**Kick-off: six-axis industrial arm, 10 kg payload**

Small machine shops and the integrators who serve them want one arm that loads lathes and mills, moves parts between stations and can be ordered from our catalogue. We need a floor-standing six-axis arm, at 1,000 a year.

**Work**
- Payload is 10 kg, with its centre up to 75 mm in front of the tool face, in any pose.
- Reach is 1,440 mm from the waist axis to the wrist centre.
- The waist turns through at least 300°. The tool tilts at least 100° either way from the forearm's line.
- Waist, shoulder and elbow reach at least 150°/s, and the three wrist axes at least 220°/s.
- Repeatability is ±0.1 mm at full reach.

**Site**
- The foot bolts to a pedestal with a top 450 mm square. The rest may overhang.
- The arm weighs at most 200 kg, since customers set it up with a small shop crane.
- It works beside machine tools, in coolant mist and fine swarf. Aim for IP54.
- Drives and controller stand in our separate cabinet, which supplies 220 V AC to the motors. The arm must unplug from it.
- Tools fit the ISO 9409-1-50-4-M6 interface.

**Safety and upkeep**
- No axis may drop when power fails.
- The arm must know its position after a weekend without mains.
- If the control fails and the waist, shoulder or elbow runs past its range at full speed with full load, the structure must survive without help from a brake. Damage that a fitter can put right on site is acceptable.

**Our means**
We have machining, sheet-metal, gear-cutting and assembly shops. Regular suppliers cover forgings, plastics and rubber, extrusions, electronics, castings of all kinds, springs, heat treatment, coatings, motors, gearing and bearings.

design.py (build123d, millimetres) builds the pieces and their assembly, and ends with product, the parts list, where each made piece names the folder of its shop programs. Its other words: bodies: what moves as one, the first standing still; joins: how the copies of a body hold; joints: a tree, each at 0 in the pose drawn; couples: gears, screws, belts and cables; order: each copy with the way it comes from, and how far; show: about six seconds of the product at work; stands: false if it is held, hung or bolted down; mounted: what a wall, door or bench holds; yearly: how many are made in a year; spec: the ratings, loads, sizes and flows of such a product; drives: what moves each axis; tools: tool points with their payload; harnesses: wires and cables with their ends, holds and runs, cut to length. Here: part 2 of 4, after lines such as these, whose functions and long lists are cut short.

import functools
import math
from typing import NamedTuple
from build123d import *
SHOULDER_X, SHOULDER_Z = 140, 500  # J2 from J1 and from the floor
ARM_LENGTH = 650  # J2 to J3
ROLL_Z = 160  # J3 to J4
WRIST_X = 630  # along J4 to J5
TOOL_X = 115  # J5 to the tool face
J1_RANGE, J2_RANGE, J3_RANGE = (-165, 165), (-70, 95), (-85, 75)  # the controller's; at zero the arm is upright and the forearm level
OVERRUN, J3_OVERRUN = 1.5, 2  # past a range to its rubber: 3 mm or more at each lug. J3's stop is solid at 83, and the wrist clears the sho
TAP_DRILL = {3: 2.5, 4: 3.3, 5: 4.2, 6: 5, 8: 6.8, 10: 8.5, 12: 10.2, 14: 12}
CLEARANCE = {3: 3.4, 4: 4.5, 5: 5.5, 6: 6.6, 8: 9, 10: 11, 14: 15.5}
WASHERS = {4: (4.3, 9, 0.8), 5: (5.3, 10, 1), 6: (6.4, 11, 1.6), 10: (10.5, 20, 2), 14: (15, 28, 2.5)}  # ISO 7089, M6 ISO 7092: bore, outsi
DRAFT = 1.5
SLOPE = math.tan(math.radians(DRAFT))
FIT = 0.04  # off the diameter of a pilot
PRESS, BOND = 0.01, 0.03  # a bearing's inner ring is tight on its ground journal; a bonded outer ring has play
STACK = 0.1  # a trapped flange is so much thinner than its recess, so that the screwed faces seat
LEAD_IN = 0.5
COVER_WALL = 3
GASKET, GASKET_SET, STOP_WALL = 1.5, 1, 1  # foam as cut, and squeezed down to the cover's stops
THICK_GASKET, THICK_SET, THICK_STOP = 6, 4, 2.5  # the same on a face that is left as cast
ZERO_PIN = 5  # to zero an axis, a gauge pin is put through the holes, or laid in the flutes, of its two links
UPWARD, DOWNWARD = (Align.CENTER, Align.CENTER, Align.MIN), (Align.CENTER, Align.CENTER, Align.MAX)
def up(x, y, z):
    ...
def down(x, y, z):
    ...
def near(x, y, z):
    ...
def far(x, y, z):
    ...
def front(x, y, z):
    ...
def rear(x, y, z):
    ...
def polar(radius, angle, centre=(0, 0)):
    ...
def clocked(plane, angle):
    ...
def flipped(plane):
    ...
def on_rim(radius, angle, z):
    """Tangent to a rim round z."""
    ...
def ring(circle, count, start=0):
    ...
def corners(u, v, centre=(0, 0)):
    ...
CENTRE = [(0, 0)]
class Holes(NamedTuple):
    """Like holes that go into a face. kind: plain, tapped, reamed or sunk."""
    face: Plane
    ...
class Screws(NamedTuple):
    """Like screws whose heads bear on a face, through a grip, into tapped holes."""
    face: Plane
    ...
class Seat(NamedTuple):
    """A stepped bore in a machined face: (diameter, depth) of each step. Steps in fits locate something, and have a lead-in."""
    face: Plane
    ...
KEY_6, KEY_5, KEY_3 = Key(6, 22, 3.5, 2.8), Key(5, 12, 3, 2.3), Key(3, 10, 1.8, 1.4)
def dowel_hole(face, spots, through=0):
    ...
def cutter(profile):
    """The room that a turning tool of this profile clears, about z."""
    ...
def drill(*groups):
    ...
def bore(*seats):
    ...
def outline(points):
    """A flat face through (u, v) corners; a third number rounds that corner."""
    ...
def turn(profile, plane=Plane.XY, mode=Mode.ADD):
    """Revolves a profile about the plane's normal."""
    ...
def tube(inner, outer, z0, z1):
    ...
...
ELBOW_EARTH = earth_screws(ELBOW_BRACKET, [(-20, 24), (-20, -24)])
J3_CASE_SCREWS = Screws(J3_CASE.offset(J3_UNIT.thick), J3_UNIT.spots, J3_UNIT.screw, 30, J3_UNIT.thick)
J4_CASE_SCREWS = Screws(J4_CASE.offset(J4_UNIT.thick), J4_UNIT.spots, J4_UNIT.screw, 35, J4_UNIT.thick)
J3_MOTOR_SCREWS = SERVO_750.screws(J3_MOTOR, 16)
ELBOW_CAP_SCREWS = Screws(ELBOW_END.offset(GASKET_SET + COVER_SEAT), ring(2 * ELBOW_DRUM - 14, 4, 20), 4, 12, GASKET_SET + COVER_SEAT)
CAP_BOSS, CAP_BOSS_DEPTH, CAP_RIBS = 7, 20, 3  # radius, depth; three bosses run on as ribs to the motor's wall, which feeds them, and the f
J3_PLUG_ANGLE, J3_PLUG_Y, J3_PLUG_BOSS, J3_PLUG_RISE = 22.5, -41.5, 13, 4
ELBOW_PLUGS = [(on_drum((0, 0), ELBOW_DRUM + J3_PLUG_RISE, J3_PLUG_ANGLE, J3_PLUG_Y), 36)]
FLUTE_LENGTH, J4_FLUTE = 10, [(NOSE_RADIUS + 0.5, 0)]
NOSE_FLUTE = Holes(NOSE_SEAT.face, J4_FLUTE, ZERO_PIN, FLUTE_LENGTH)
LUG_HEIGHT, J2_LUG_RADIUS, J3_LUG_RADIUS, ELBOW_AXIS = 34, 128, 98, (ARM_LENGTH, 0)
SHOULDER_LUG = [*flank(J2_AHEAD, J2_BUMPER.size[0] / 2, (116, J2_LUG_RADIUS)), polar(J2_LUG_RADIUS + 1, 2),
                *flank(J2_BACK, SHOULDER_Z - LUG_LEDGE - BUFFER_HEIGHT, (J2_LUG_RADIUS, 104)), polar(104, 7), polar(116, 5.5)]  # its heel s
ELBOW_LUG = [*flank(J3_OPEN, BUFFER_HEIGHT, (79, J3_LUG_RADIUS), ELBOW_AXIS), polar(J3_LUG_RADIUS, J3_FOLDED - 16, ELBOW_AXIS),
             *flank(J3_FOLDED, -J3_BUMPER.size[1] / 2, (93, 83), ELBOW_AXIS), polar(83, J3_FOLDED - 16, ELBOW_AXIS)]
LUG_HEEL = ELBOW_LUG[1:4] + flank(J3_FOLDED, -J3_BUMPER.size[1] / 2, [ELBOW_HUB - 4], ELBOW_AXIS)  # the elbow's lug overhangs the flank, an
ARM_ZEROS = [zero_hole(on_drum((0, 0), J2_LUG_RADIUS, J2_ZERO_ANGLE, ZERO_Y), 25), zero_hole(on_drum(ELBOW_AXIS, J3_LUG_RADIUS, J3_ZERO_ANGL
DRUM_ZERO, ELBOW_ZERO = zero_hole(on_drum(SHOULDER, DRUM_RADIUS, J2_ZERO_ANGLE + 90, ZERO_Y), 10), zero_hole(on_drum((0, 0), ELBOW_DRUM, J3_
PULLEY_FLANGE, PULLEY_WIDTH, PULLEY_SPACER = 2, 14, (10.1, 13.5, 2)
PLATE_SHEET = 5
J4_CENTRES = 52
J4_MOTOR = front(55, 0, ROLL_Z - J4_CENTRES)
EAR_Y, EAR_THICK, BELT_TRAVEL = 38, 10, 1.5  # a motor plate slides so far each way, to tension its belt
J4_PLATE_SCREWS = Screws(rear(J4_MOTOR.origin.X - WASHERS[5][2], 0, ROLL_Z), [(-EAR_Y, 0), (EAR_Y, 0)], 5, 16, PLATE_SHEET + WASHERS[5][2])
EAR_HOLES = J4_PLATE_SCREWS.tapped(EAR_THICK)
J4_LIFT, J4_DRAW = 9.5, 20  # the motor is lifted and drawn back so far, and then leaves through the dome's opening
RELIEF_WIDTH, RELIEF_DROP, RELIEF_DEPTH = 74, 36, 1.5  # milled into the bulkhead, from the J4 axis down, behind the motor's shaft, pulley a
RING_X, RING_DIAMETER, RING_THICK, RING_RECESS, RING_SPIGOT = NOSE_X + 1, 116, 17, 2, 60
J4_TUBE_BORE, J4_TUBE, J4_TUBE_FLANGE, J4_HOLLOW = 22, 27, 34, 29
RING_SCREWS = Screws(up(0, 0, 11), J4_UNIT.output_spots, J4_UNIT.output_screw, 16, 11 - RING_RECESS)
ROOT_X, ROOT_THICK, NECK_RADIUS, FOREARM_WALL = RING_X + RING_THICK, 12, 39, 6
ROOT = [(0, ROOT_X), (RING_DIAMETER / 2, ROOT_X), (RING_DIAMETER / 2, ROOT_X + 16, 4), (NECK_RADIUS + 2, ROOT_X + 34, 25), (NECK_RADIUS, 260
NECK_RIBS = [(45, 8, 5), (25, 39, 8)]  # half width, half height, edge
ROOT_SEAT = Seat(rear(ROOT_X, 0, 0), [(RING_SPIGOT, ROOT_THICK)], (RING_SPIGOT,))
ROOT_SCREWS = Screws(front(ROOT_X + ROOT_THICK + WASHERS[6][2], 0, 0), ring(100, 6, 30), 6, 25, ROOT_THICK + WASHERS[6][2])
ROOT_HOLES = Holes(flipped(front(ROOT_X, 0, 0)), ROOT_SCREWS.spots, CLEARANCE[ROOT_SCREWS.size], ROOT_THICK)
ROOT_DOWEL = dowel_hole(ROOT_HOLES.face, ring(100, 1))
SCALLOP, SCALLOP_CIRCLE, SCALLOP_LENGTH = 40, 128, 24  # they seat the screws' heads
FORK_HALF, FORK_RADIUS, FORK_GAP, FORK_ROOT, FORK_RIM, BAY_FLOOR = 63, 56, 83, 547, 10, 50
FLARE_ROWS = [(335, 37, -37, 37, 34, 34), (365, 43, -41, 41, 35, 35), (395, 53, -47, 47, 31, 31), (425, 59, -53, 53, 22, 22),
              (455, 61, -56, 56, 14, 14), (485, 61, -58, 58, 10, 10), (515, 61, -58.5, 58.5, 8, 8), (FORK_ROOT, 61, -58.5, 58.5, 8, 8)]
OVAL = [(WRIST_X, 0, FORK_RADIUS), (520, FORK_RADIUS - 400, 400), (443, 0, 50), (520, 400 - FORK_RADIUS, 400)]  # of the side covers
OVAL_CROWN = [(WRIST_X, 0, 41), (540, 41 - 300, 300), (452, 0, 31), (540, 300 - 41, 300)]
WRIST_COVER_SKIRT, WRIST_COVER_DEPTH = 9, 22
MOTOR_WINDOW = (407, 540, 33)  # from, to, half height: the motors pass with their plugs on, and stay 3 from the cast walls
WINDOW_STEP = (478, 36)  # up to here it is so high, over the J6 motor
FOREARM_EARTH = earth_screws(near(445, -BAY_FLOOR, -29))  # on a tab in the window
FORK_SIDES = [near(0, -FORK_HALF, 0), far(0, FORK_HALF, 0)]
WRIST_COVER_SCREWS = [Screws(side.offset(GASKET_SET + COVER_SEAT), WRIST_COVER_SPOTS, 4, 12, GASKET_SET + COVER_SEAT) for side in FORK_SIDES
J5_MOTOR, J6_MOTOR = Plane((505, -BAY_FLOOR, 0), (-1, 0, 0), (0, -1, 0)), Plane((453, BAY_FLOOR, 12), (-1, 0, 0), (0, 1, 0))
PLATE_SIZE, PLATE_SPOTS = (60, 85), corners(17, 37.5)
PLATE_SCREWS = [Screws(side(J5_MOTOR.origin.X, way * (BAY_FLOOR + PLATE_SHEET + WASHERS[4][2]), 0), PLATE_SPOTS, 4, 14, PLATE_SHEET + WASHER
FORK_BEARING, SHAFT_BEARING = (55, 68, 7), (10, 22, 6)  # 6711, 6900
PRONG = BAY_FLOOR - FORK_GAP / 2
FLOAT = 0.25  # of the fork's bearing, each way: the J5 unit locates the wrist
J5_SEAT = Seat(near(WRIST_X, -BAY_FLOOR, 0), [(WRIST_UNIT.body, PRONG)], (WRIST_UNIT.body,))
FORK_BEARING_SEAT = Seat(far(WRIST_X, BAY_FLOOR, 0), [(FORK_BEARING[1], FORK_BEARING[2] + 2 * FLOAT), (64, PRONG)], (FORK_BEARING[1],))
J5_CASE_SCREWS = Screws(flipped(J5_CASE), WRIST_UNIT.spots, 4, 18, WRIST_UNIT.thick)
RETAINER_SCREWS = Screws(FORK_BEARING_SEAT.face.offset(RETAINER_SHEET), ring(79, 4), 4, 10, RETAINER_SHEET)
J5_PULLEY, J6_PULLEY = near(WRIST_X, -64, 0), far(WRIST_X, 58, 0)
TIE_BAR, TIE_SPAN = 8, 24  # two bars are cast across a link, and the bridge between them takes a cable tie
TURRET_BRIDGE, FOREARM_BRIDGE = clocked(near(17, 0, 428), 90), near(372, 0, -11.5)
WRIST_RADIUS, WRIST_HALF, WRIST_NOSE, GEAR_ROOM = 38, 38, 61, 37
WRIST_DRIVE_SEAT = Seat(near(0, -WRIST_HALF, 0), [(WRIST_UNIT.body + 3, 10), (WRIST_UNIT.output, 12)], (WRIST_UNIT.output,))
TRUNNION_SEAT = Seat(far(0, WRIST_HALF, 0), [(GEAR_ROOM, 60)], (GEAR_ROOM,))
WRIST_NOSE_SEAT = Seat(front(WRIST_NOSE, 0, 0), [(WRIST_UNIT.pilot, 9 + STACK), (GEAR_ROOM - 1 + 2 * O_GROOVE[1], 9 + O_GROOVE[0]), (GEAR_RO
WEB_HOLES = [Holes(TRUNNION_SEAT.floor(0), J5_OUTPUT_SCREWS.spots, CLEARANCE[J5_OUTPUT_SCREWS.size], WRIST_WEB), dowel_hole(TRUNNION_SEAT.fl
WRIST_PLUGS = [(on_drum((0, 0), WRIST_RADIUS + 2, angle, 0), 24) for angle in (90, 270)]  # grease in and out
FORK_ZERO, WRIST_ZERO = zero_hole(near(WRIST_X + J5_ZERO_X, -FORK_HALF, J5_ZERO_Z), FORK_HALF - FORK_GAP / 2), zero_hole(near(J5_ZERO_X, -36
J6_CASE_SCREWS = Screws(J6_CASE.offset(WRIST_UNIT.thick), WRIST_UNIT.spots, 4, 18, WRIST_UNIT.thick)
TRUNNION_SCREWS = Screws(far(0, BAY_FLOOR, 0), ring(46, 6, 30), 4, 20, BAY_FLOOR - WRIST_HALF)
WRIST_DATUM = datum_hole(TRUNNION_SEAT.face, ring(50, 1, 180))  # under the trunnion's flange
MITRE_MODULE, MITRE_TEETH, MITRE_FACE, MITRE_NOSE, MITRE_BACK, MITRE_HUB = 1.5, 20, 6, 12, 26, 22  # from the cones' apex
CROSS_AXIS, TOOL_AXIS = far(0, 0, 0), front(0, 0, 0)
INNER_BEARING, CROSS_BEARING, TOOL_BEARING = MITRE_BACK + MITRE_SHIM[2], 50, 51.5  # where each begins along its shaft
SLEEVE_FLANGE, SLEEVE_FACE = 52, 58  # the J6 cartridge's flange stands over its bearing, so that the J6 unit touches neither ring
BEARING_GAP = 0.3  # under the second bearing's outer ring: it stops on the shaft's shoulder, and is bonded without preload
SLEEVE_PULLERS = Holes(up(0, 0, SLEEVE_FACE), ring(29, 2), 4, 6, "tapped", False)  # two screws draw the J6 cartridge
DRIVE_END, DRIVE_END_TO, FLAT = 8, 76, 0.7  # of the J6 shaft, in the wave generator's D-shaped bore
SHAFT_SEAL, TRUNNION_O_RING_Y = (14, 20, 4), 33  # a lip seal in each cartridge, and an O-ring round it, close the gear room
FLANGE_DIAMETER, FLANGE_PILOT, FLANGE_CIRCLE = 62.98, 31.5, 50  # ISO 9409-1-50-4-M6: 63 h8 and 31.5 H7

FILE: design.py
FLANGE_THICK, HUB_THICK, HUB_DIAMETER = 22, 9.5, 60  # the flange is screwed to a hub, and covers the hub's screws
HUB_RECESS, HUB_FLOOR, HUB_POCKET, HUB_SPIGOT, HUB_SPIGOT_HEIGHT = 2, 7, 36, 40, 3.5
FLANGE, HUB_FACE, TOOL_FACE = front(TOOL_X - FLANGE_THICK, 0, 0), up(0, 0, HUB_THICK), up(0, 0, FLANGE_THICK)
TOOL_HOLES = Holes(TOOL_FACE, ring(FLANGE_CIRCLE, 4, 45), 6, FLANGE_THICK - HUB_THICK, "tapped")
TOOL_DOWEL = Holes(TOOL_FACE, ring(FLANGE_CIRCLE, 1), 6, 8, "reamed", False)
J6_OUTPUT_SCREWS = Screws(up(0, 0, HUB_FLOOR), WRIST_UNIT.output_spots, WRIST_UNIT.output_screw, 12, HUB_FLOOR - HUB_RECESS)
FLANGE_SCREWS, FLANGE_DOWEL = Screws(HUB_FACE.offset(8), ring(51, 8, 22.5), 4, 16, 8), ring(51, 1, 180)
FLANGE_MARKS = [Holes(on_rim(FLANGE_DIAMETER / 2, angle, FLANGE_THICK - 4), CENTRE, 4, 0.3, through=False) for angle in (172, 188)]
J6_FLUTE = [(WRIST_UNIT.body / 2, 0)]


def plug_holes(plugs):
    """A tapped mouth and a passage to the grease room, for each plug."""
    return [holes for face, length in plugs for holes in (Holes(face, CENTRE, TAP_DRILL[PLUG], length, above=2), Holes(face, CENTRE, PLUG, PLUG_LENGTH + 3, "tapped", False, 2))]


BASE_HOLES = [*WAIST_DRAINS, ANCHOR_HOLES, LIFTING_HOLES, FOOT_DOWELS, J1_OUTPUT_SCREWS.clear(), LABEL_RIVETS, BASE_ZERO, DRAIN_WELL, J1_DOWEL_HOLE, J1_PIN_RELIEF, J1_BUMPER.holes, *plug_holes(BASE_PLUGS),
              *(s.tapped() for s in (bracket_screws(BRACKET), LINER_SCREWS, PANEL_SCREWS, BASE_EARTH))]
TURRET_HOLES = [s.tapped() for s in (J1_CASE_SCREWS, J2_CASE_SCREWS, gland_screws(TURRET_GLAND), J1_MOTOR_SCREWS, J2_MOTOR_SCREWS, DRUM_CAP_SCREWS, *TURRET_COVER_SCREWS, TURRET_EARTH)] + [
    J2_BUMPER.holes, buffer_hole(J2_BUFFER), WAIST_DATUM, SHOULDER_DATUM, DOG_ZERO, DRUM_ZERO, *plug_holes(TURRET_PLUGS)]
ARM_HOLES = [J2_OUTPUT_SCREWS.clear(), J3_OUTPUT_SCREWS.clear(), ARM_PADS, ARM_EARTH.tapped(), *(s.clear() for s in SADDLE_SCREWS), *(s.tapped(HATCH_FRAME) for s in HATCH_SCREWS), *ARM_ZEROS, *plug_holes(ARM_PLUGS)]
ELBOW_HOLES = [s.tapped() for s in (J3_CASE_SCREWS, gland_screws(ELBOW_GLAND), J3_MOTOR_SCREWS, ELBOW_CAP_SCREWS, DOME_SCREWS, bracket_screws(ELBOW_BRACKET), ELBOW_EARTH)] + [
    J4_CASE_SCREWS.tapped(J4_CASE.origin.X - BULKHEAD_X), EAR_HOLES, NECK_BOSS, *ACCESSORY_PADS, J3_BUMPER.holes, buffer_hole(J3_BUFFER), ELBOW_DATUM, ELBOW_ZERO, *plug_holes(ELBOW_PLUGS)]
FOREARM_HOLES = [ROOT_HOLES, ROOT_DOWEL, FORK_ZERO, *(s.tapped() for s in WRIST_COVER_SCREWS), *(s.tapped(PRONG) for s in (*PLATE_SCREWS, J5_CASE_SCREWS, RETAINER_SCREWS, FOREARM_EARTH))]
WRIST_HOLES = [*WEB_HOLES, TRUNNION_SCREWS.tapped(), J6_CASE_SCREWS.tapped(), WRIST_DATUM, WRIST_ZERO, *plug_holes(WRIST_PLUGS)]


# ================================================================ castings: an outer skin, the room that the cores leave, then seats and holes
def bumper_pad(bumper, depth):
    extrude(bumper.pad * bumper.shape(4), -depth, taper=-4)


def tie_bridge(plane):
    with Locations(plane):
        Box(TIE_SPAN, TIE_BAR - 1, TIE_BAR, mode=Mode.SUBTRACT)
        with GridLocations(TIE_SPAN, 0, 2, 1):
            Cylinder(TIE_BAR / 2, 240, mode=Mode.SUBTRACT)


@functools.cache
def base_skin(stock=0):
    with BuildPart() as skin:
        with BuildSketch(Plane.XY.offset(FOOT_THICK)):
            with Locations((BOX_REAR - 4, 0)):
                Rectangle(-BOX_REAR - 40, 2 * BOX_HALF, align=(Align.MIN, Align.CENTER))
        extrude(amount=BOX_TOP - FOOT_THICK, taper=BOX_DRAFT)
        fillet(skin.edges().filter_by(Axis.X).group_by(Axis.Z)[-1], 5)
        split(bisect_by=BOX_FACE, keep=Keep.BOTTOM)
        top, collar = BASE_HEIGHT + stock, FOOT_THICK + 2 * CONE_BLEND
        turn([(0, FOOT_THICK), (CONE_FOOT, FOOT_THICK), (cone_radius(top), top), (0, top)])
        fillet(skin.edges(Select.NEW).filter_by_position(Axis.Z, collar, top), CONE_BLEND)
        with BuildSketch(Plane.XY.offset(FOOT_THICK)) as foot:
            Rectangle(2 * FOOT_HALF, 2 * FOOT_HALF)
            chamfer(foot.vertices(), FOOT_CORNER)
            bay = (FOOT_BAY ** 2 + FOOT_BAY_DEPTH ** 2) / (2 * FOOT_BAY_DEPTH)
            with PolarLocations(FOOT_HALF - FOOT_BAY_DEPTH + bay, 4):
                Circle(bay, mode=Mode.SUBTRACT)
        plate = extrude(amount=-FOOT_THICK - stock, taper=DRAFT, mode=Mode.PRIVATE).solid()
        rim = plate.edges().group_by(Axis.Z)[-1].sort_by_distance((-FOOT_HALF, 0, FOOT_THICK))[1:]  # all but the bay under the box
        add(plate if stock else plate.fillet(FOOT_EDGE, rim))
        for way in (1, -1):
            lean = 2 * BOX_BLEND * math.tan(math.radians(BOX_DRAFT))
            blend = [(-4, -2), (2 * BOX_BLEND, -2), (2 * BOX_BLEND, 0), (0, 0, BOX_BLEND), (-lean, 2 * BOX_BLEND), (-4, 2 * BOX_BLEND)]
            extrude(front(4 - FOOT_HALF, way * BOX_HALF, FOOT_THICK) * outline([(way * u, *rest) for u, *rest in blend]), FOOT_HALF / 2)
        root = [(0, FOOT_THICK - 2), (CONE_FOOT + 10, FOOT_THICK - 2), (CONE_FOOT + 10, FOOT_THICK), (CONE_FOOT, FOOT_THICK, CONE_BLEND), (cone_radius(collar), collar), (0, collar)]
        revolve(Plane.XZ * outline(root), Axis.Z)
        bumper_pad(J1_BUMPER, 10)
    return skin.part


@functools.cache
def base_room(stock=0):
    """Under the deck, above it, and in the connector box."""
    with BuildPart() as room:
        inside, pad = lambda z: cone_radius(z) - BASE_WALL, DECK_PAD / 2
        under, over = DECK_UNDER + 4, DECK_TOP - 4
        ledge, lip = WAIST_LEDGE.floor(0).origin.Z, WAIST_LEDGE.steps[1][0] / 2 - stock - 1  # both are bored clean
        revolve(Plane.XZ * outline([(0, -stock), (inside(-stock), -stock), (inside(under), under, 6), (pad + 4, under), (pad, DECK_UNDER), (pad - stock - 1, DECK_UNDER - stock), (0, DECK_UNDER - stock)]), Axis.Z)
        revolve(Plane.XZ * outline([(0, DECK_TOP + stock), (pad - stock - 1, DECK_TOP + stock), (pad, DECK_TOP), (pad + 4, over), (inside(over), over, 6), (inside(ledge - LEDGE_THICK), ledge - LEDGE_THICK, 6), (lip, ledge - LEDGE_THICK),
                                     (lip, ledge + stock + 1), (inside(ledge + stock + 1), ledge + stock + 1), (inside(BASE_HEIGHT + stock), BASE_HEIGHT + stock), (0, BASE_HEIGHT + stock)]), Axis.Z)
        height = BOX_TOP - FOOT_THICK
        with BuildSketch(BOX_FACE):
            RectangleRounded(2 * (BOX_HALF - BOX_RIM), height - 2 * BOX_RIM + 2, 8)
        extrude(amount=-40)
        with BuildSketch(BOX_FACE.offset(-BOX_RIM - 1)):
            RectangleRounded(2 * (BOX_HALF - BOX_WALL - 2), height - 2 * BOX_WALL, 8)
        box = extrude(amount=BOX_REAR + BOX_RIM + CONE_FOOT, mode=Mode.PRIVATE)
        add(box - J1_BUMPER.pad.location * cutter(tube(0, 2 * J1_PIN_BOSS, -J1_BUMPER.holes.depth - 9, 0)))
        with BuildSketch(rear(-CONE_FOOT - 10, 0, 78)):  # the cables' way into the cone
            RectangleRounded(150, 88, 16)
        extrude(amount=-75)
    return room.part


def make_base():
    with BuildPart() as base:
        add(base_skin())
        add(base_room(), mode=Mode.SUBTRACT)
        bore(BASE_SEAT, WAIST_LEDGE)
        drill(*BASE_HOLES, CRANK_SEALS)
    return base.part


def above_seam(lift=0, beyond=0):
    """The side profile of all that lies above the turret cover's seat, or so far off it."""
    (back, low), (foot, _), (head, high), (ahead, _) = COVER_SEAM
    shift, top = lift * math.tan(SEAM_SLOPE / 2), 600
    return outline([(back - beyond, low + lift), (foot - shift, low + lift, SEAM_BEND + THICK_GASKET - lift), (head - shift, high + lift, SEAM_BEND + lift),
                    (ahead + beyond, high + lift), (ahead + beyond, top), (back - beyond, top)])


def lug_relief(wall):
    back, ledge, top = SHOULDER_X - LUG_RELIEF - wall, LUG_LEDGE - 2 * wall, SHOULDER_Z + LUG_RELIEF
    return near(0, LUG_RELIEF_Y + wall, 0) * outline([(back, ledge), (SHOULDER_X, ledge), (SHOULDER_X, top), (back, top)])


def waist_dog():
    """Its flanks meet the waist's bumper squarely."""
    inner, outer = DOG_RADII
    side = [(inner, DOG_FOOT), (outer, DOG_FOOT), (outer, 232, 8), (SKIRT_RADIUS - 3, 246), (inner - 8, 246), (inner - 8, SKIRT_Z + 1), (inner, SKIRT_Z + 1)]
    face = flank(180 - J1_RANGE[1] - OVERRUN, -J1_BUMPER.size[1] / 2, (inner - 12, outer + 4))
    with BuildPart() as dog:
        extrude(Plane.XZ * outline(side), 18, both=True, taper=DRAFT)
        extrude(Plane.XY.offset(DOG_FOOT) * outline(face + [(x, -y) for x, y in face[::-1]]), 60, mode=Mode.INTERSECT)
    return dog.part

@functools.cache
def turret_skin():
    with BuildPart() as skin:
        revolve(Plane.XZ * outline(SKIRT), Axis.Z)
        recess = extrude(near(0, TURRET_GLAND.face.origin.Y + 3, 0) * outline(GLAND_RECESS), 50, taper=-3, mode=Mode.PRIVATE).solid()
        add(recess.fillet(RECESS_BLEND, recess.faces().sort_by(Axis.Y)[-1].edges()), mode=Mode.SUBTRACT)
        add(slab(TURRET_SIDE, TURRET_HALF, TURRET_HALF, TURRET_EDGE))
        extrude(lug_relief(0), 40, taper=-DRAFT, mode=Mode.SUBTRACT)
        turn([(0, DRUM_NEAR), (DRUM_RADIUS, DRUM_NEAR), (DRUM_RADIUS + 2, 0), (DRUM_RADIUS - 1, DRUM_FAR), (0, DRUM_FAR)], clocked(far(SHOULDER_X, 0, SHOULDER_Z), 90))
        posts([flipped(TURRET_GLAND.face)], GLAND_PLATE / 2 + 2, 14, 1.4)
        turn([(0, 236), (36, 236), (41, 262), (41, 300), (0, 300)], up(J1_MOTOR.origin.X, 0, 0))  # round the pinion
        add(waist_dog())
        bumper_pad(J2_BUMPER, 14)
    return skin.part


@functools.cache
def turret_room(stock=0):
    with BuildPart() as room:
        turn(SKIRT_ROOM)
        with Locations((TURRET_ROOM[0][0], TURRET_GLAND.face.origin.Y + 14, 0)):
            Box(200, 300, 500, align=Align.MIN, mode=Mode.INTERSECT)
        extrude(Plane.XZ * outline(TURRET_ROOM), TURRET_HALF - TURRET_WALL, both=True)
        extrude(lug_relief(TURRET_WALL), 40, mode=Mode.SUBTRACT)
        with Locations(J2_MOTOR.offset(4)):
            Cylinder(DRUM_RADIUS, 90, align=UPWARD, mode=Mode.SUBTRACT)
            Cylinder(DRUM_RADIUS - TURRET_WALL, DRUM_FAR + 4 + stock, align=DOWNWARD)
        with Locations(J2_MOTOR.offset(-stock)):
            Cylinder(J2_MOTOR_PAD / 2, 10, align=UPWARD, mode=Mode.SUBTRACT)
        with BuildSketch(J1_MOTOR.offset(-stock)):
            RectangleRounded(J1_MOTOR_PAD, J1_MOTOR_PAD, 10)
        extrude(amount=10, mode=Mode.SUBTRACT)
        for place, depth in zip(DRUM_CAP_SCREWS.tapped().places, DRUM_RIBS + DRUM_RIBS[::-1]):
            with Locations(place):
                Cylinder(TURRET_BOSS, 2 * depth, mode=Mode.SUBTRACT)
        with Locations(*TURRET_COVER_SCREWS[0].tapped().places):
            Cylinder(TURRET_BOSS, 2 * COVER_BOSS_DEPTH, mode=Mode.SUBTRACT)
        x, _, z = TURRET_COVER_SCREWS[0].tapped().face.offset(-COVER_BOSS_DEPTH).origin
        for way in (1, -1):
            gusset = near(x, way * (TURRET_HALF - TURRET_WALL), z) * outline([(0, 0), (GUSSET_LEG, 0), (0, GUSSET_LEG)])
            extrude(gusset, GUSSET_THICK, both=True, mode=Mode.SUBTRACT)
        tie_bridge(TURRET_BRIDGE)
    return room.part


def make_turret():
    with BuildPart() as turret:
        add(turret_skin())
        extrude(Plane.XZ * above_seam(), 100, both=True, mode=Mode.SUBTRACT)
        add(turret_room(), mode=Mode.SUBTRACT)
        bore(WAIST_SEAT, J1_MOTOR_SEAT, SHOULDER_SEAT, J2_MOTOR_SEAT, TURRET_GLAND)
        drill(*TURRET_HOLES)
    return turret.part


def arm_fall(x):
    return max(0, x - ARM_KNEE) * ARM_THINNING


def arm_outline(y, inset, sink=0, shrink=0):
    """Two hubs joined by bowed flanks. Where the outer face falls, the outline may sink or shrink with it."""
    def spot(place):
        fall = arm_fall(place(0)[0])
        x, z = place(inset + shrink * fall)
        return Vector(x, y + sink * fall, z)

    def on_hub(k, angle):
        return spot(lambda d: polar((SHOULDER_HUB, ELBOW_HUB)[k] - d, angle, (k * ARM_LENGTH, 0)))

    edges = []
    for k, (flank, inward) in enumerate(((ARM_FRONT, 1), (ARM_REAR, -1))):
        (start, end), to = HUB_ARCS[k], HUB_ARCS[1 - k][0]
        edges.append(Edge.make_three_point_arc(*(on_hub(k, angle) for angle in (start, (start + end) / 2, end))))
        points = [on_hub(k, end), *(spot(lambda d: (x - min(x, 0) * d / SHOULDER_HUB, z + inward * d)) for x, z in flank[::-1]), on_hub(1 - k, to)]
        edges.append(Edge.make_spline(points, [Plane.XZ.from_local_coords(polar(1, angle + 90)) for angle in (end, to)]))
    return Wire(edges)


def lens(start, end, *heights):
    """The face between two arcs that share their ends."""
    return Face(Wire([Edge.make_three_point_arc(a, ((a[0] + b[0]) / 2, v), b) for (a, b), v in zip(((start, end), (end, start)), heights)]))


def screw_bed(screws, way):
    """The bowed spot face under the washers of three hub screws."""
    (u, v), crown = screws.spots[0], screws.spots[4][1]
    return Edge.make_three_point_arc((-u, way * v), (0, way * crown), (u, way * v)), WASHERS[screws.size][1] + 2


def washer_seat(screws):
    return screws.face.offset(-WASHERS[screws.size][2])


@functools.cache
def arm_skin():
    with BuildPart() as skin:
        shoulder = ARM_OUTER + ARM_CHAMFER
        lean = (ARM_INNER - shoulder) * SLOPE
        add(Solid.make_loft([arm_outline(ARM_INNER, -lean), arm_outline(shoulder, 0, sink=1), arm_outline(ARM_OUTER, ARM_CHAMFER, shrink=1)], ruled=True))
        split(bisect_by=Plane((ARM_KNEE, ARM_OUTER, 0), z_dir=(-ARM_THINNING, 1, 0)))
        for pocket in (SHOULDER_POCKET, ELBOW_POCKET):
            levels = ((ARM_OUTER, 2), (ARM_OUTER + 2, 0), (POCKET_FLOOR - 3, -POCKET_DRAFT), (POCKET_FLOOR, -POCKET_DRAFT - 3))
            loft([near(0, y, 0) * wrap(pocket, grow) for y, grow in levels], ruled=True, mode=Mode.SUBTRACT)
        loft([near(0, ARM_OUTER + depth, 0) * lens(*shape) for depth, *shape in ARM_GROOVE], ruled=True, mode=Mode.SUBTRACT)
        posts([place * Rot(180, 0, 0) for place in ARM_PADS.places], 14, 2, 1)
        for lug in (SHOULDER_LUG, ELBOW_LUG):
            extrude(-(near(0, ARM_INNER, 0) * outline(lug)), LUG_HEIGHT, taper=DRAFT)
        extrude(near(0, ARM_INNER, 0) * outline(LUG_HEEL), 30, dir=(0, -3, 2))
    return skin.part


@functools.cache
def arm_room():
    with BuildPart() as room:
        ceiling = ARM_OUTER + ARM_SKIN
        loft([Face(arm_outline(y, inset)) for y, inset in ((ARM_INNER - ARM_WALL, ARM_WALL - 2), (ceiling + 4, ARM_WALL), (ceiling, ARM_WALL + 4))], ruled=True)
        (start, _), (end, _) = SADDLES
        with Locations(((start + end) / 2, 0, 0)):
            Box(end - start + SADDLE_SIZE[2] + 2 * BUSH_FLANGE_SET, 400, 400, mode=Mode.INTERSECT)
        for x, z in SADDLES:  # the harness passes into the pockets
            with BuildSketch(front(x, ceiling + LOOP / 2 + 1, z)):
                RectangleRounded(LOOP + 2, LOOP + 10, 14)
            extrude(amount=34, both=True)
        for hatch in HATCHES:
            with BuildSketch(hatch):
                RectangleRounded(HATCH_SIZE[0] + 12, HATCH_SIZE[1] + 12, 14)
            extrude(amount=-HATCH_FRAME, mode=Mode.SUBTRACT)
            with BuildSketch(hatch.offset(HATCH_SUNK)):
                RectangleRounded(*HATCH_WINDOW, 14)
            extrude(amount=-HATCH_SUNK - HATCH_FRAME)
        posts([place * Rot(180, 0, 0) for place in ARM_EARTH.tapped().places], 7, 10, 0.2, Mode.SUBTRACT)
        posts([far(x, ceiling, z) for x, z in ARM_PADS.spots], *PAD_BOSS, -0.2, Mode.SUBTRACT)
        tie_bridge(ARM_BRIDGE)
        with Locations(PLUG_BAR):
            Cylinder(TIE_BAR / 2, 240, mode=Mode.SUBTRACT)
    return room.part


def make_upper_arm():
    with BuildPart() as arm:
        add(arm_skin())
        add(arm_room(), mode=Mode.SUBTRACT)
        bore(*ARM_SEATS)
        for screws in (J2_OUTPUT_SCREWS, J3_OUTPUT_SCREWS):
            with BuildSketch(washer_seat(screws)):
                for way in (1, -1):
                    SlotArc(*screw_bed(screws, way))
            extrude(amount=20, mode=Mode.SUBTRACT)
        with BuildSketch(*HATCHES):
            RectangleRounded(HATCH_SIZE[0] + 1, HATCH_SIZE[1] + 1, 8)
        extrude(amount=HATCH_SUNK, mode=Mode.SUBTRACT)
        drill(*ARM_HOLES, *HUB_SEALS)
    return arm.part


@functools.cache
def elbow_hull(wall=0, drop=0):
    """Housing and dome flow as one body."""
    (back, half, bottom, top, *radii), *ahead = ELBOW_ROWS
    with BuildPart() as hull:
        loft(sections([(back, half, bottom, top - drop, *radii), *ahead], wall))
        if wall:
            split(bisect_by=front(back + wall, 0, 0))
        split(bisect_by=HULL_TAIL.offset(wall))
    return hull.part


def neck_sections(wall):
    """The neck flares from the drum up into the hull."""
    faces = []
    for z, back, ahead, near_half, far_half, corner in ELBOW_NECK:
        back, ahead, sides = back + wall, ahead - wall, (wall - near_half, far_half - wall)
        rears, fronts = ([(x + way * abs(y) * SLOPE, y, radius - wall) for y in sides] for x, way, radius in ((back, 1, NECK_CORNER), (ahead, -1, corner)))
        faces.append(Plane.XY.offset(z) * outline([(back, 0), rears[0], fronts[0], (ahead, 0), fronts[1], rears[1]]))
    return faces


def dome_bosses():
    return [wrap([(u, v, 7), (u + math.copysign(30, u), v, 12)]) for u, v in DOME_SCREWS.spots]


def accessory_pad(holes):
    return wrap([circle for spot in holes.spots for circle in ((*spot, 8), (0, 0, 10))])


@functools.cache
def elbow_skin():
    with BuildPart() as skin:
        add(elbow_hull())
        turn(tube(0, 2 * NOSE_RADIUS, -30, 0), clocked(NOSE_SEAT.face, 20))
        loft(neck_sections(0))
        turn([(0, DRUM_NEAR), (ELBOW_DRUM, DRUM_NEAR), (ELBOW_DRUM + 2, 0), (ELBOW_DRUM - 1, ELBOW_FAR), (0, ELBOW_FAR)], clocked(far(0, 0, 0), 90))
        with BuildSketch(ELBOW_GLAND.face):
            Ellipse(GLAND_PLATE / 2 + 3, GLAND_PLATE / 2 + 2)
        with BuildSketch(ELBOW_GLAND.face.offset(-30)):
            with Locations((24, -1)):
                Ellipse(88, 55)
        loft()
        for pad in ACCESSORY_PADS:
            extrude(pad.face * accessory_pad(pad), -20, taper=-6)
        posts([flipped(NECK_BOSS.face)], 8, 20, 0.15)
        bumper_pad(J3_BUMPER, 8)
        for length in (-DRUM_NEAR - 4, -4):
            extrude(Plane.XZ * outline(BUFFER_RIB), length, taper=DRAFT)
        x, z = polar(ELBOW_DRUM + J3_PLUG_RISE - J3_PLUG_BOSS, J3_PLUG_ANGLE)  # the plug's boss runs out along the drum
        end = J3_PLUG_Y - J3_PLUG_BOSS
        revolve(Pos(x, 0, z) * outline([(0, end), (-J3_PLUG_BOSS, end, 7), (-J3_PLUG_BOSS - 1.5, 0), (-6, 30), (0, 30)]), Axis((x, 0, z), (0, 1, 0)))
    return skin.part


@functools.cache
def elbow_room(stock=0):
    with BuildPart() as room:
        add(elbow_hull(ELBOW_WALL))
        loft(neck_sections(ELBOW_WALL))
        split(bisect_by=rear(BULKHEAD_X, 0, 0))
        with Locations(J3_MOTOR.offset(4)):
            Cylinder(ELBOW_DRUM - 4, 60, align=UPWARD, mode=Mode.SUBTRACT)
            Cylinder(ELBOW_DRUM - ELBOW_WALL, ELBOW_FAR - J3_MOTOR.origin.Y + 4 + stock, align=DOWNWARD)
        with Locations(J3_MOTOR.offset(-stock)):
            Cylinder(J3_MOTOR_PAD / 2, 10, align=UPWARD, mode=Mode.SUBTRACT)
        with Locations(*ELBOW_CAP_SCREWS.tapped().places):
            Cylinder(CAP_BOSS, 2 * CAP_BOSS_DEPTH, mode=Mode.SUBTRACT)
        with Locations(*ELBOW_CAP_SCREWS.tapped().places[:CAP_RIBS]):
            Cylinder(CAP_BOSS, ELBOW_FAR - ELBOW_SEAT.floor(-1).origin.Y, align=DOWNWARD, mode=Mode.SUBTRACT)
        for boss in dome_bosses():
            extrude(SPLIT * boss, 18, both=True, mode=Mode.SUBTRACT)
        with Locations(DOME_RIB):
            Cylinder(*DOME_RIB_SIZE, align=UPWARD, mode=Mode.SUBTRACT)
        with Locations(J4_MOTOR.location * Pos(0, J4_LIFT, -SERVO_400.length - J4_DRAW - 2)):  # the J4 motor's way out
            Cylinder(SERVO_400.frame / 2 - 1.5, 30, align=UPWARD)
        extrude(ELBOW_BRACKET * pad(BRACKET_FOOT + 10, 64, 4, (6 - BRACKET_FOOT / 2, 0)), -16, mode=Mode.SUBTRACT)  # a shelf for the bracket and the earth screws
        for way in (1, -1):  # ears for the J4 motor plate
            extrude(EAR_HOLES.face.offset(-2) * wrap([(way * EAR_Y, 0, 6.5), (way * 75, 0, 12)]), 2 - EAR_THICK, mode=Mode.SUBTRACT)
        with Locations(*(place * Pos(0, 0, stock) for place in EAR_HOLES.places)):
            Cylinder(6, 4 + stock, align=DOWNWARD, mode=Mode.SUBTRACT)
    return room.part


def make_elbow_housing():
    with BuildPart() as housing:
        add(elbow_skin())
        split(bisect_by=SPLIT, keep=Keep.BOTTOM)
        add(elbow_room(), mode=Mode.SUBTRACT)
        bore(ELBOW_SEAT, J3_MOTOR_SEAT, NOSE_SEAT, ELBOW_GLAND)
        with BuildSketch(rear(BULKHEAD_X, 0, ROLL_Z - RELIEF_DROP / 2)):
            SlotCenterToCenter(RELIEF_DROP, RELIEF_WIDTH, rotation=90)
        extrude(amount=RELIEF_DEPTH, both=True, mode=Mode.SUBTRACT)
        drill(*ELBOW_HOLES, NOSE_FLUTE)
    return housing.part


@functools.cache
def forearm_skin(stock=0):
    with BuildPart() as skin:
        half = FORK_HALF + stock
        loft([near(0, y, 0) * wrap(OVAL, (FORK_HALF - abs(y)) * SLOPE) for y in (-half, 0, half)], ruled=True)
        loft(sections(FLARE_ROWS))
        revolve(Plane((0, 0, 0), (0, 1, 0), (0, 0, -1)) * outline(ROOT), Axis.X)
        for width, height, edge in NECK_RIBS:
            extrude(sections([(ROOT_X + ROOT_THICK, width, -height, height, edge, edge)])[0], 230)
    return skin.part


def motor_window():
    (start, end, half), (x, _, z) = MOTOR_WINDOW, FOREARM_EARTH.face.origin
    tab = [(x - 9, -half, 2), (x - 7, z + 7, 5), (x + 7, z + 7, 5), (x + 9, -half, 2)]
    step, high = WINDOW_STEP
    return Plane.XZ * outline([(start, -half, 26), *tab, (end, -half, 4), (end, half, 4), (step + 4, half, 4), (step - 2, high, 4), (start, high, 30)])


@functools.cache
def forearm_room():
    with BuildPart() as room:
        loft(sections(FLARE_ROWS, FOREARM_WALL))
        Box(2 * MOTOR_WINDOW[1], FORK_GAP, 200, mode=Mode.INTERSECT)
        turn(tube(0, 2 * (NECK_RADIUS - FOREARM_WALL), ROOT_X + ROOT_THICK, 380), TOOL_AXIS)
        extrude(motor_window(), BAY_FLOOR + 4, both=True)
        tie_bridge(FOREARM_BRIDGE)
    return room.part


def fork_gap():
    return Plane.XY * outline([(FORK_ROOT, -FORK_GAP / 2, 6), (WRIST_X + 80, -FORK_GAP / 2), (WRIST_X + 80, FORK_GAP / 2), (FORK_ROOT, FORK_GAP / 2, 6)])


def make_forearm():
    with BuildPart() as forearm:
        add(forearm_skin())
        add(forearm_room(), mode=Mode.SUBTRACT)
        extrude(fork_gap(), 80, both=True, mode=Mode.SUBTRACT)
        for side in FORK_SIDES:  # a bay for each belt
            extrude(side * wrap(OVAL, -FORK_RIM), BAY_FLOOR - FORK_HALF, mode=Mode.SUBTRACT)
        with Locations(washer_seat(ROOT_SCREWS)):
            with Locations(*ring(SCALLOP_CIRCLE, len(ROOT_SCREWS.spots), 30)):
                Cylinder(SCALLOP / 2, SCALLOP_LENGTH, align=UPWARD, mode=Mode.SUBTRACT)
        bore(ROOT_SEAT, J5_SEAT, FORK_BEARING_SEAT)
        drill(*FOREARM_HOLES)
    return forearm.part


@functools.cache
def wrist_skin(stock=0):
    with BuildPart() as skin:
        for side in (near, far):
            posts([clocked(side(0, 0, 0), 180)], WRIST_RADIUS + 3, WRIST_HALF + stock, -3 / WRIST_HALF)
        turn([(0, 0), (WRIST_RADIUS - 2, 0), (WRIST_RADIUS - 2, 36), (WRIST_UNIT.flange / 2, 44), (WRIST_UNIT.flange / 2, WRIST_NOSE), (0, WRIST_NOSE)], TOOL_AXIS)
    return skin.part


def make_wrist_body():
    with BuildPart() as body:
        add(wrist_skin())
        bore(WRIST_DRIVE_SEAT, TRUNNION_SEAT, WRIST_NOSE_SEAT)
        drill(*WRIST_HOLES)
    return body.part


# ================================================================ moulded covers: each gives its outside and its inside, with sunk seats for the screws
class Shell(NamedTuple):
    outside: Part
    inside: Part
    holes: list


def shell(outside, inside, holes, height, middle=None, stop=STOP_WALL):
    """With a middle, the seats are notches that open away from it."""
    def sunk(body, wall, drop):
        with BuildPart() as form:
            add(body)
            for group in holes:
                radius = group.d + 1 + wall
                for place in (place * Pos(0, 0, -drop) for place in group.places):
                    if middle is None:
                        posts([place], radius, height, SLOPE, Mode.SUBTRACT)
                    else:
                        away = Vector(place.position.X - middle, place.position.Y).normalized() * 24
                        extrude(place * wrap([(0, 0, radius), (away.X, away.Y, radius + 3)]), height, taper=-1, mode=Mode.SUBTRACT)
        return form.part

    with BuildPart() as stopped:
        add(sunk(outside, 0, 0))
        for group in (group for group in holes if group.depth > COVER_SEAT):  # stops reach through the gasket to the casting
            posts([place * Pos(0, 0, -group.depth) for place in group.places], group.d / 2 + stop, group.depth - COVER_SEAT, SLOPE)
    return Shell(stopped.part, sunk(inside, COVER_WALL, COVER_SEAT), holes)


def moulded(form):
    with BuildPart() as cover:
        add(form.outside)
        add(form.inside, mode=Mode.SUBTRACT)
        drill(*form.holes)
    return cover.part


def seat_holes(screws):
    return Holes(up(0, 0, COVER_SEAT), screws.spots, CLEARANCE[screws.size], screws.grip)


def turret_cover_shell():
    def hood(wall):
        with BuildPart() as body:
            with BuildSketch(up((TURRET_REAR + 1 + COVER_FRONT + 3) / 2, 0, COVER_SEAM[0][1])):
                RectangleRounded(COVER_FRONT + 2 - TURRET_REAR - 2 * wall, 2 * (TURRET_HALF - wall), COVER_CORNER - wall)
            extrude(amount=COVER_TOP - COVER_SEAM[0][1] - wall, taper=DRAFT)
            fillet(body.edges().group_by(Axis.Z)[-1], COVER_EDGE - wall)
            extrude(Plane.XZ * above_seam(THICK_SET), 100, both=True, mode=Mode.INTERSECT)
        return body.part
    return shell(hood(0), hood(COVER_WALL), [screws.clear() for screws in TURRET_COVER_SCREWS], 160, J1_MOTOR.origin.X, THICK_STOP)


def cap_shell(radius, depth, edge, screws):
    def cup(wall):
        with BuildPart() as body:
            posts([Location()], radius - wall, depth - wall)
            fillet(body.edges().sort_by(Axis.Z)[-1], edge - wall)
        return body.part
    return shell(cup(0), cup(COVER_WALL), [seat_holes(screws)], depth + 5, 0)


def drum_cap_shell():
    return cap_shell(DRUM_RADIUS - 1, DRUM_CAP_DEPTH, 5, DRUM_CAP_SCREWS)


def elbow_cap_shell():
    return cap_shell(ELBOW_DRUM - 1, ELBOW_CAP_DEPTH, 12, ELBOW_CAP_SCREWS)


def dome_body(wall, drop=0):
    with BuildPart() as body:
        add(SPLIT.to_local_coords(elbow_hull(wall, drop)))
        split(bisect_by=Plane.XY)
    return body.part


def dome_shell():
    return shell(dome_body(0), dome_body(COVER_WALL + 0.5, DOME_DROP), [seat_holes(DOME_SCREWS)], 50)

def wrist_cover_shell():
    def dish(wall):
        with BuildPart() as body:
            levels = ((OVAL, 0, -wall), (OVAL, WRIST_COVER_SKIRT - wall / 2, -wall - 1), (OVAL_CROWN, WRIST_COVER_DEPTH - 2 - wall, 2.5 - wall / 2), (OVAL_CROWN, WRIST_COVER_DEPTH - wall, -wall / 2))
            loft([Plane.XY.offset(z) * wrap(oval, grow) for oval, z, grow in levels], ruled=True)
        return body.part
    return shell(dish(0), dish(COVER_WALL), [seat_holes(WRIST_COVER_SCREWS[0])], WRIST_COVER_DEPTH + 5)


def make_turret_cover():
    return moulded(turret_cover_shell())


def make_drum_cap():
    return moulded(drum_cap_shell())


def make_elbow_cap():
    return moulded(elbow_cap_shell())


def make_elbow_dome():
    return moulded(dome_shell())


def make_wrist_cover():
    return moulded(wrist_cover_shell())


# ================================================================ turned pieces: profiles are (radius, z, chamfer)
WAIST_TUBE_FROM, WAIST_TUBE_SEAT = DECK_UNDER + 1, BASE_SEAT.floor(1).origin.Z
WAIST_TUBE = [(J1_TUBE_BORE / 2, WAIST_TUBE_FROM, 1.5), ((J1_TUBE - FIT) / 2, WAIST_TUBE_FROM, LEAD_IN), ((J1_TUBE - FIT) / 2, WAIST_TUBE_SEAT), (J1_TUBE_FLANGE / 2, WAIST_TUBE_SEAT),
              (J1_TUBE_FLANGE / 2, WAIST_TUBE_SEAT + 4 - STACK), ((J1_TUBE - FIT) / 2, WAIST_TUBE_SEAT + 4 - STACK), ((J1_TUBE - FIT) / 2, J1_TUBE_TOP - SEAL_RAMP),
              (J1_TUBE / 2 - SEAL_RAMP_RISE, J1_TUBE_TOP), (J1_TUBE_BORE / 2, J1_TUBE_TOP, LEAD_IN)]
WAIST_LINER = [(LINER_BORE / 2, DECK_UNDER - LINER_THICK, 2.5), (LINER_FLANGE / 2, DECK_UNDER - LINER_THICK, LEAD_IN), (LINER_FLANGE / 2, DECK_UNDER), (J1_TUBE_BORE / 2 - 0.2, DECK_UNDER),
               (J1_TUBE_BORE / 2 - 0.2, J1_TUBE_TOP + 1, LEAD_IN), (LINER_BORE / 2, J1_TUBE_TOP + 1, 1.2)]  # it keeps the twisting cables off the steel
TUBE_O_RING_Z = 160  # it seals the tube in the carrier, and keeps it from turning
ROLL_TUBE = [(J4_TUBE_BORE / 2, -74, 1.5), (J4_TUBE / 2 - 0.05, -74, LEAD_IN), (J4_TUBE / 2 - 0.05, RING_RECESS), (J4_TUBE_FLANGE / 2, RING_RECESS),
             (J4_TUBE_FLANGE / 2, RING_RECESS + 4 - STACK, LEAD_IN), (J4_TUBE_BORE / 2, RING_RECESS + 4 - STACK, 1.5)]
ROLL_RING = [(J4_UNIT.output / 2, 0, LEAD_IN), (RING_DIAMETER / 2, 0, LEAD_IN), (RING_DIAMETER / 2, RING_THICK, LEAD_IN), ((RING_SPIGOT - FIT) / 2, RING_THICK), ((RING_SPIGOT - FIT) / 2, RING_THICK + 3, LEAD_IN),
             (J4_TUBE / 2, RING_THICK + 3, 2), (J4_TUBE / 2, RING_RECESS + 4), (J4_TUBE_FLANGE / 2 + 0.5, RING_RECESS + 4), (J4_TUBE_FLANGE / 2 + 0.5, RING_RECESS), (J4_UNIT.output / 2, RING_RECESS)]
GLAND_DISC = [(GLAND_THREAD / 2, -3), ((GLAND_PILOT - 0.2) / 2, -3, LEAD_IN), ((GLAND_PILOT - 0.2) / 2, 0), (GLAND_PLATE / 2, 0), (GLAND_PLATE / 2, GLAND_PLATE_THICK, 1),
              (GLAND_BOSS / 2, GLAND_PLATE_THICK), (GLAND_BOSS / 2, GLAND_BOSS_HEIGHT, 1), (GLAND_THREAD / 2, GLAND_BOSS_HEIGHT)]
TOOL_HUB = [(WRIST_UNIT.output / 2, 0, LEAD_IN), (HUB_DIAMETER / 2, 0, LEAD_IN), (HUB_DIAMETER / 2, HUB_THICK, LEAD_IN), ((HUB_SPIGOT - FIT / 2) / 2, HUB_THICK), ((HUB_SPIGOT - FIT / 2) / 2, HUB_THICK + HUB_SPIGOT_HEIGHT, LEAD_IN),
            (HUB_POCKET / 2, HUB_THICK + HUB_SPIGOT_HEIGHT), (HUB_POCKET / 2, HUB_FLOOR), (6, HUB_FLOOR), (6, HUB_RECESS), (WRIST_UNIT.output / 2, HUB_RECESS)]
TOOL_DISC = [(HUB_SPIGOT / 2, HUB_THICK, LEAD_IN), (FLANGE_DIAMETER / 2, HUB_THICK, 1.5), (FLANGE_DIAMETER / 2, FLANGE_THICK, 1), (FLANGE_PILOT / 2, FLANGE_THICK, LEAD_IN),
             (FLANGE_PILOT / 2, HUB_THICK + HUB_SPIGOT_HEIGHT + 0.5), (HUB_SPIGOT / 2, HUB_THICK + HUB_SPIGOT_HEIGHT + 0.5)]
SHAFT, SHAFT_SEAT, SHAFT_WIDTH = SHAFT_BEARING
FORK_JOURNAL = BAY_FLOOR - FLOAT - FORK_BEARING[2]
CROSS_END = J6_PULLEY.origin.Y + PULLEY_WIDTH


def bearing_bore(outer, mouth):
    """Seats for a bearing, the lip seal and, behind a shoulder, the other bearing, from the outer end inward."""
    seat, gland, inner, floor = (SHAFT_SEAT + BOND) / 2, SHAFT_SEAL[1] / 2, INNER_BEARING + SHAFT_WIDTH, outer - 1 - SHAFT_SEAL[2]
    return [(seat, mouth, 0.3), (seat, outer - BEARING_GAP), (gland, outer - BEARING_GAP, LEAD_IN), (gland, floor), (gland - 1, floor), (gland - 1, inner), (seat, inner), (seat, INNER_BEARING, 0.3)]


def mitre_shaft(outer, end, to):
    """A gear seat, a journal on each side of the seal's land, and a drive end. Each bearing is pressed on from its own end, up to the land."""
    seat, journal, land, first, last = (SHAFT - 0.02) / 2, (SHAFT + PRESS) / 2, SHAFT_SEAL[0] / 2, INNER_BEARING + SHAFT_WIDTH, outer + SHAFT_WIDTH
    return [(0, MITRE_NOSE), (seat, MITRE_NOSE, LEAD_IN), (seat, MITRE_BACK), (journal, INNER_BEARING), (journal, first), (land, first, LEAD_IN), (land, outer - 1.5), (land - 0.6, outer),
            (journal, outer), (journal, last), ((end - 0.02) / 2, last + 1), ((end - 0.02) / 2, to, LEAD_IN), (0, to)]


def mitre_journals(outer):
    """What is ground on that shaft: diameter, from, to."""
    first = INNER_BEARING + SHAFT_WIDTH
    return [(SHAFT + PRESS, MITRE_BACK, first), (SHAFT_SEAL[0], first, outer), (SHAFT + PRESS, outer, outer + SHAFT_WIDTH + 1)]


TRUNNION = [((GEAR_ROOM - FIT) / 2, INNER_BEARING, LEAD_IN), ((GEAR_ROOM - FIT) / 2, WRIST_HALF), (29.5, WRIST_HALF), (29.5, FORK_JOURNAL), ((FORK_BEARING[0] + PRESS) / 2, FORK_JOURNAL),
            ((FORK_BEARING[0] + PRESS) / 2, BAY_FLOOR, LEAD_IN), (15, BAY_FLOOR), (15, CROSS_BEARING + SHAFT_WIDTH, LEAD_IN), *bearing_bore(CROSS_BEARING, CROSS_BEARING + SHAFT_WIDTH)]
BEARING_SLEEVE = [((GEAR_ROOM - 1 - FIT) / 2, INNER_BEARING, LEAD_IN), ((GEAR_ROOM - 1 - FIT) / 2, SLEEVE_FLANGE), (WRIST_UNIT.pilot / 2 - 0.5, SLEEVE_FLANGE),
                  (WRIST_UNIT.pilot / 2 - 0.5, SLEEVE_FACE, LEAD_IN), *bearing_bore(TOOL_BEARING, SLEEVE_FACE)]  # it slides in; its O-ring and the gear's thrust keep its flange on the J6 unit's pilot
CROSS_SHAFT, TOOL_SHAFT = mitre_shaft(CROSS_BEARING, SHAFT, CROSS_END), mitre_shaft(TOOL_BEARING, DRIVE_END, DRIVE_END_TO)
TRUNNION_JOURNAL, SEAL_TRACK = (FORK_BEARING[0] + PRESS, FORK_JOURNAL, BAY_FLOOR), (J1_TUBE - FIT, WAIST_TUBE_SEAT + 4 - STACK, J1_TUBE_TOP)
MITRE_KEY, CROSS_KEY = (KEY_3.seat(SHAFT, z) for z in ((MITRE_NOSE + MITRE_BACK) / 2, CROSS_END - PULLEY_WIDTH / 2))
DRIVE_FLAT = (TOOL_BEARING + SHAFT_WIDTH + 2, DRIVE_END_TO)  # from, to
PINION_END = J1_MOTOR.origin.Z - GEAR_Z + 1
PINION_FROM = PINION_END - GEAR_WIDTH - 2
PINION_FLOOR, PINION_RECESS = SERVO_130.shaft_length + 1, PINION_WASHER[1] + 1
RING_HOLES = [RING_SCREWS.clear(), Holes(up(0, 0, RING_THICK), RING_SCREWS.spots, 8, RING_THICK - RING_SCREWS.face.origin.Z, "sunk", False),
              Holes(up(0, 0, RING_THICK), ROOT_SCREWS.spots, ROOT_SCREWS.size, RING_THICK, "tapped"), dowel_hole(up(0, 0, RING_THICK), ROOT_DOWEL.spots)]
RING_FLUTE, HUB_FLUTE = Holes(down(0, 0, 0), J4_FLUTE, ZERO_PIN, FLUTE_LENGTH), Holes(down(0, 0, 0), J6_FLUTE, ZERO_PIN, HUB_THICK / 2)
GLAND_HOLES = [Holes(up(0, 0, GLAND_PLATE_THICK), GLAND_SPOTS, CLEARANCE[4], GLAND_PLATE_THICK)]
TRUNNION_HOLES = [TRUNNION_SCREWS.clear()._replace(face=up(0, 0, BAY_FLOOR))]
HUB_HOLES = [J6_OUTPUT_SCREWS.clear(), dowel_hole(J6_OUTPUT_SCREWS.face, WRIST_DOWEL, J6_OUTPUT_SCREWS.grip), FLANGE_SCREWS.tapped(HUB_THICK), dowel_hole(HUB_FACE, FLANGE_DOWEL, HUB_THICK)]
FLANGE_HOLES = [Holes(TOOL_FACE, FLANGE_SCREWS.spots, 8, FLANGE_THICK - FLANGE_SCREWS.face.origin.Z, "sunk", False), FLANGE_SCREWS.clear(), dowel_hole(TOOL_FACE, FLANGE_DOWEL, FLANGE_THICK - HUB_THICK), TOOL_HOLES, TOOL_DOWEL]


def key_seat(key, seat):
    extrude(seat * key.shape, key.width, mode=Mode.SUBTRACT)


def keyway(key, shaft, start, end):
    with Locations((0, 0, start)):
        Box(shaft / 2 + key.way, key.width, end - start, align=(Align.MIN, Align.CENTER, Align.MIN), mode=Mode.SUBTRACT)


def turned(profile, holes=()):
    with BuildPart() as piece:
        turn(profile)
        if holes:
            drill(*holes)
    return piece.part


def make_waist_tube():
    with BuildPart() as guard:
        turn(WAIST_TUBE)
        o_groove(J1_TUBE, TUBE_O_RING_Z)
    return guard.part


def make_waist_liner():
    return turned(WAIST_LINER, [LINER_SCREWS.clear()])


def make_roll_tube():
    return turned(ROLL_TUBE)


def make_roll_ring():
    return turned(ROLL_RING, [*RING_HOLES, RING_FLUTE])


def make_gland_plate():
    return turned(GLAND_DISC, GLAND_HOLES)


def make_trunnion():
    with BuildPart() as trunnion:
        turn(TRUNNION)
        o_groove(GEAR_ROOM, TRUNNION_O_RING_Y)
        drill(*TRUNNION_HOLES)
    return trunnion.part


def make_bearing_sleeve():
    return turned(BEARING_SLEEVE, [SLEEVE_PULLERS])


def make_cross_shaft():
    with BuildPart() as shaft:
        turn(CROSS_SHAFT)
        for seat in (MITRE_KEY, CROSS_KEY):
            key_seat(KEY_3, seat)
    return shaft.part


def make_tool_shaft():
    start, end = DRIVE_FLAT
    with BuildPart() as shaft:
        turn(TOOL_SHAFT)
        key_seat(KEY_3, MITRE_KEY)
        with Locations((DRIVE_END / 2 - FLAT, 0, start)):
            Box(2, DRIVE_END, end - start, align=(Align.MIN, Align.CENTER, Align.MIN), mode=Mode.SUBTRACT)
    return shaft.part


def make_tool_hub():
    return turned(TOOL_HUB, [*HUB_HOLES, HUB_FLUTE])


def make_tool_flange():
    return turned(TOOL_DISC, FLANGE_HOLES + FLANGE_MARKS)


def half_tooth(module, pitch, backlash, r):
    """Half the angle that an involute tooth of 20 degrees takes up at radius r."""
    involute = lambda radius: math.tan(a := math.acos(min(1, pitch * math.cos(math.radians(20)) / radius))) - a
    return math.degrees((math.pi * module / 2 - backlash) / (2 * pitch) + involute(pitch) - involute(r))


def gear_face(teeth):
    """The first tooth lies on +x."""
    pitch = GEAR_MODULE * teeth / 2
    root, tip, half = pitch - 1.25 * GEAR_MODULE, pitch + GEAR_MODULE, functools.partial(half_tooth, GEAR_MODULE, pitch, BACKLASH)
    radii, edges = (root, (root + pitch) / 2, pitch, (pitch + tip) / 2, tip), []
    for middle in (360 * k / teeth for k in range(teeth)):
        rising, falling = ([Vector(polar(r, middle + way * half(r))) for r in radii] for way in (-1, 1))
        edges += [Edge.make_spline(rising), Edge.make_line(rising[-1], falling[-1]), Edge.make_spline(falling[::-1]),
                  Edge.make_line(falling[0], polar(root, middle + 360 / teeth - half(root)))]
    return Face(Wire(edges))


def make_waist_pinion():
    with BuildPart() as pinion:
        extrude(Plane.XY.offset(PINION_FROM) * gear_face(PINION_TEETH), PINION_END - PINION_FROM)
        turn([(0, HUB_FROM), (PINION_HUB / 2, HUB_FROM, 1), (PINION_HUB / 2, PINION_FROM, 1), (PINION_HUB / 2 + 2, PINION_FROM), (0, PINION_FROM + 1)])
        turn(tube(0, SERVO_130.shaft, HUB_FROM, PINION_END), mode=Mode.SUBTRACT)
        turn(tube(0, PINION_RECESS, PINION_FLOOR, PINION_END), mode=Mode.SUBTRACT)
        keyway(SERVO_130.key, SERVO_130.shaft, HUB_FROM, PINION_FLOOR)
    return pinion.part


def make_centre_gear():
    with BuildPart() as gear:
        extrude(gear_face(WHEEL_TEETH), GEAR_WIDTH)
        bore(Seat(down(0, 0, 0), [(WHEEL_BORE, GEAR_WIDTH)], (WHEEL_BORE,)), Seat(up(0, 0, GEAR_WIDTH), [(WHEEL_RIM, GEAR_WIDTH - WHEEL_WEB)]))
        drill(WHEEL_SCREWS.clear())
    return gear.part


# ================================================================ pieces cut from sheet
def holes_at(spots, d):
    return [Pos(u, v) * Face(Wire.make_circle(d / 2)) for u, v in spots]


def pad(width, height, radius, centre=(0, 0)):
    return outline([(u, v, radius) for u, v in corners(width / 2, height / 2, centre)])


def cut_sheet(thickness, faces, openings, holes=()):
    with BuildPart() as piece:
        with BuildSketch():
            add(faces)
            if openings:
                add(openings, mode=Mode.SUBTRACT)
        extrude(amount=thickness)
        if holes:
            drill(*holes)
    return piece.part


def motor_holes(servo):
    return Holes(up(0, 0, PLATE_SHEET), servo.spots, servo.screw, PLATE_SHEET, "tapped")


def plate_slots(centre):
    reach, radius = BELT_TRAVEL, CLEARANCE[4] / 2
    return [wrap([(centre[0] + u - reach, centre[1] + v, radius), (centre[0] + u + reach, centre[1] + v, radius)]) for u, v in PLATE_SPOTS]


def make_j4_motor_plate():
    half, ear = SERVO_400.frame / 2 + 1, 9
    slots = [wrap([(u, J4_CENTRES + v, CLEARANCE[5] / 2) for v in (-BELT_TRAVEL, BELT_TRAVEL)]) for u, _ in J4_PLATE_SCREWS.spots]
    side = [(half, -half, 5), (half, J4_CENTRES - 18, 3), (EAR_Y + ear, J4_CENTRES - ear, 5), (EAR_Y + ear, J4_CENTRES + ear, 6), (EAR_Y - ear, J4_CENTRES + ear, 5), (14, half + 1, 6)]
    return cut_sheet(PLATE_SHEET, outline(side + [(-u, v, r) for u, v, r in side[::-1]]), holes_at(CENTRE, SERVO_400.pilot) + slots, [motor_holes(SERVO_400)])


def make_j5_motor_plate():
    return cut_sheet(PLATE_SHEET, pad(*PLATE_SIZE, 8), holes_at(CENTRE, SERVO_200.pilot) + plate_slots((0, 0)), [motor_holes(SERVO_200)])


def make_j6_motor_plate():
    u, v, _ = J6_MOTOR.to_local_coords(J5_MOTOR.origin)
    (wide, high), nose = (size / 2 for size in PLATE_SIZE), SERVO_100.frame / 2 + 1
    shape = outline([(u - wide, v - high, 8), (u + wide - 4, v - high, 8), (nose, -nose, 5), (nose, nose, 5), (u + wide - 4, v + high, 8), (u - wide, v + high, 8)])
    return cut_sheet(PLATE_SHEET, shape, holes_at(CENTRE, SERVO_100.pilot) + plate_slots((u, v)) + [pad(40, 52, 8, (u, v))], [motor_holes(SERVO_100)])


STANDOFF_SPOTS, STANDOFF_HOLE, STUD = [(BOARD_AT[0] + u, BOARD_AT[1] + v) for u, v in BOARD_SPOTS], 4.2, (5, 12)
PANEL_HOLES = [SOCKET_SCREWS.tapped(PANEL_SHEET), BATTERY_SCREWS.tapped(PANEL_SHEET), Holes(up(0, 0, PANEL_SHEET), STANDOFF_SPOTS, STANDOFF_HOLE, PANEL_SHEET), Holes(up(0, 0, PANEL_SHEET), STUD_SPOTS, STUD[0], PANEL_SHEET)]
SADDLE_HOLES = Holes(Plane((0, 0, SADDLE_SIZE[2] / 2), (0, 0, 1), (0, -1, 0)), SADDLE_SPOTS, 5, 12, "tapped", False)


def make_connector_panel():
    openings = [pad(*SOCKET_CUTOUT, 2, at) for at in (POWER_SOCKET, SIGNAL_SOCKET)] + [pad(BATTERY_SIZE[0] + 1, BATTERY_SIZE[1] + 1, 3, BATTERY_AT)] + holes_at(PANEL_SCREWS.spots, CLEARANCE[5])
    return cut_sheet(PANEL_SHEET, pad(*PANEL_SIZE, 4), openings, PANEL_HOLES)
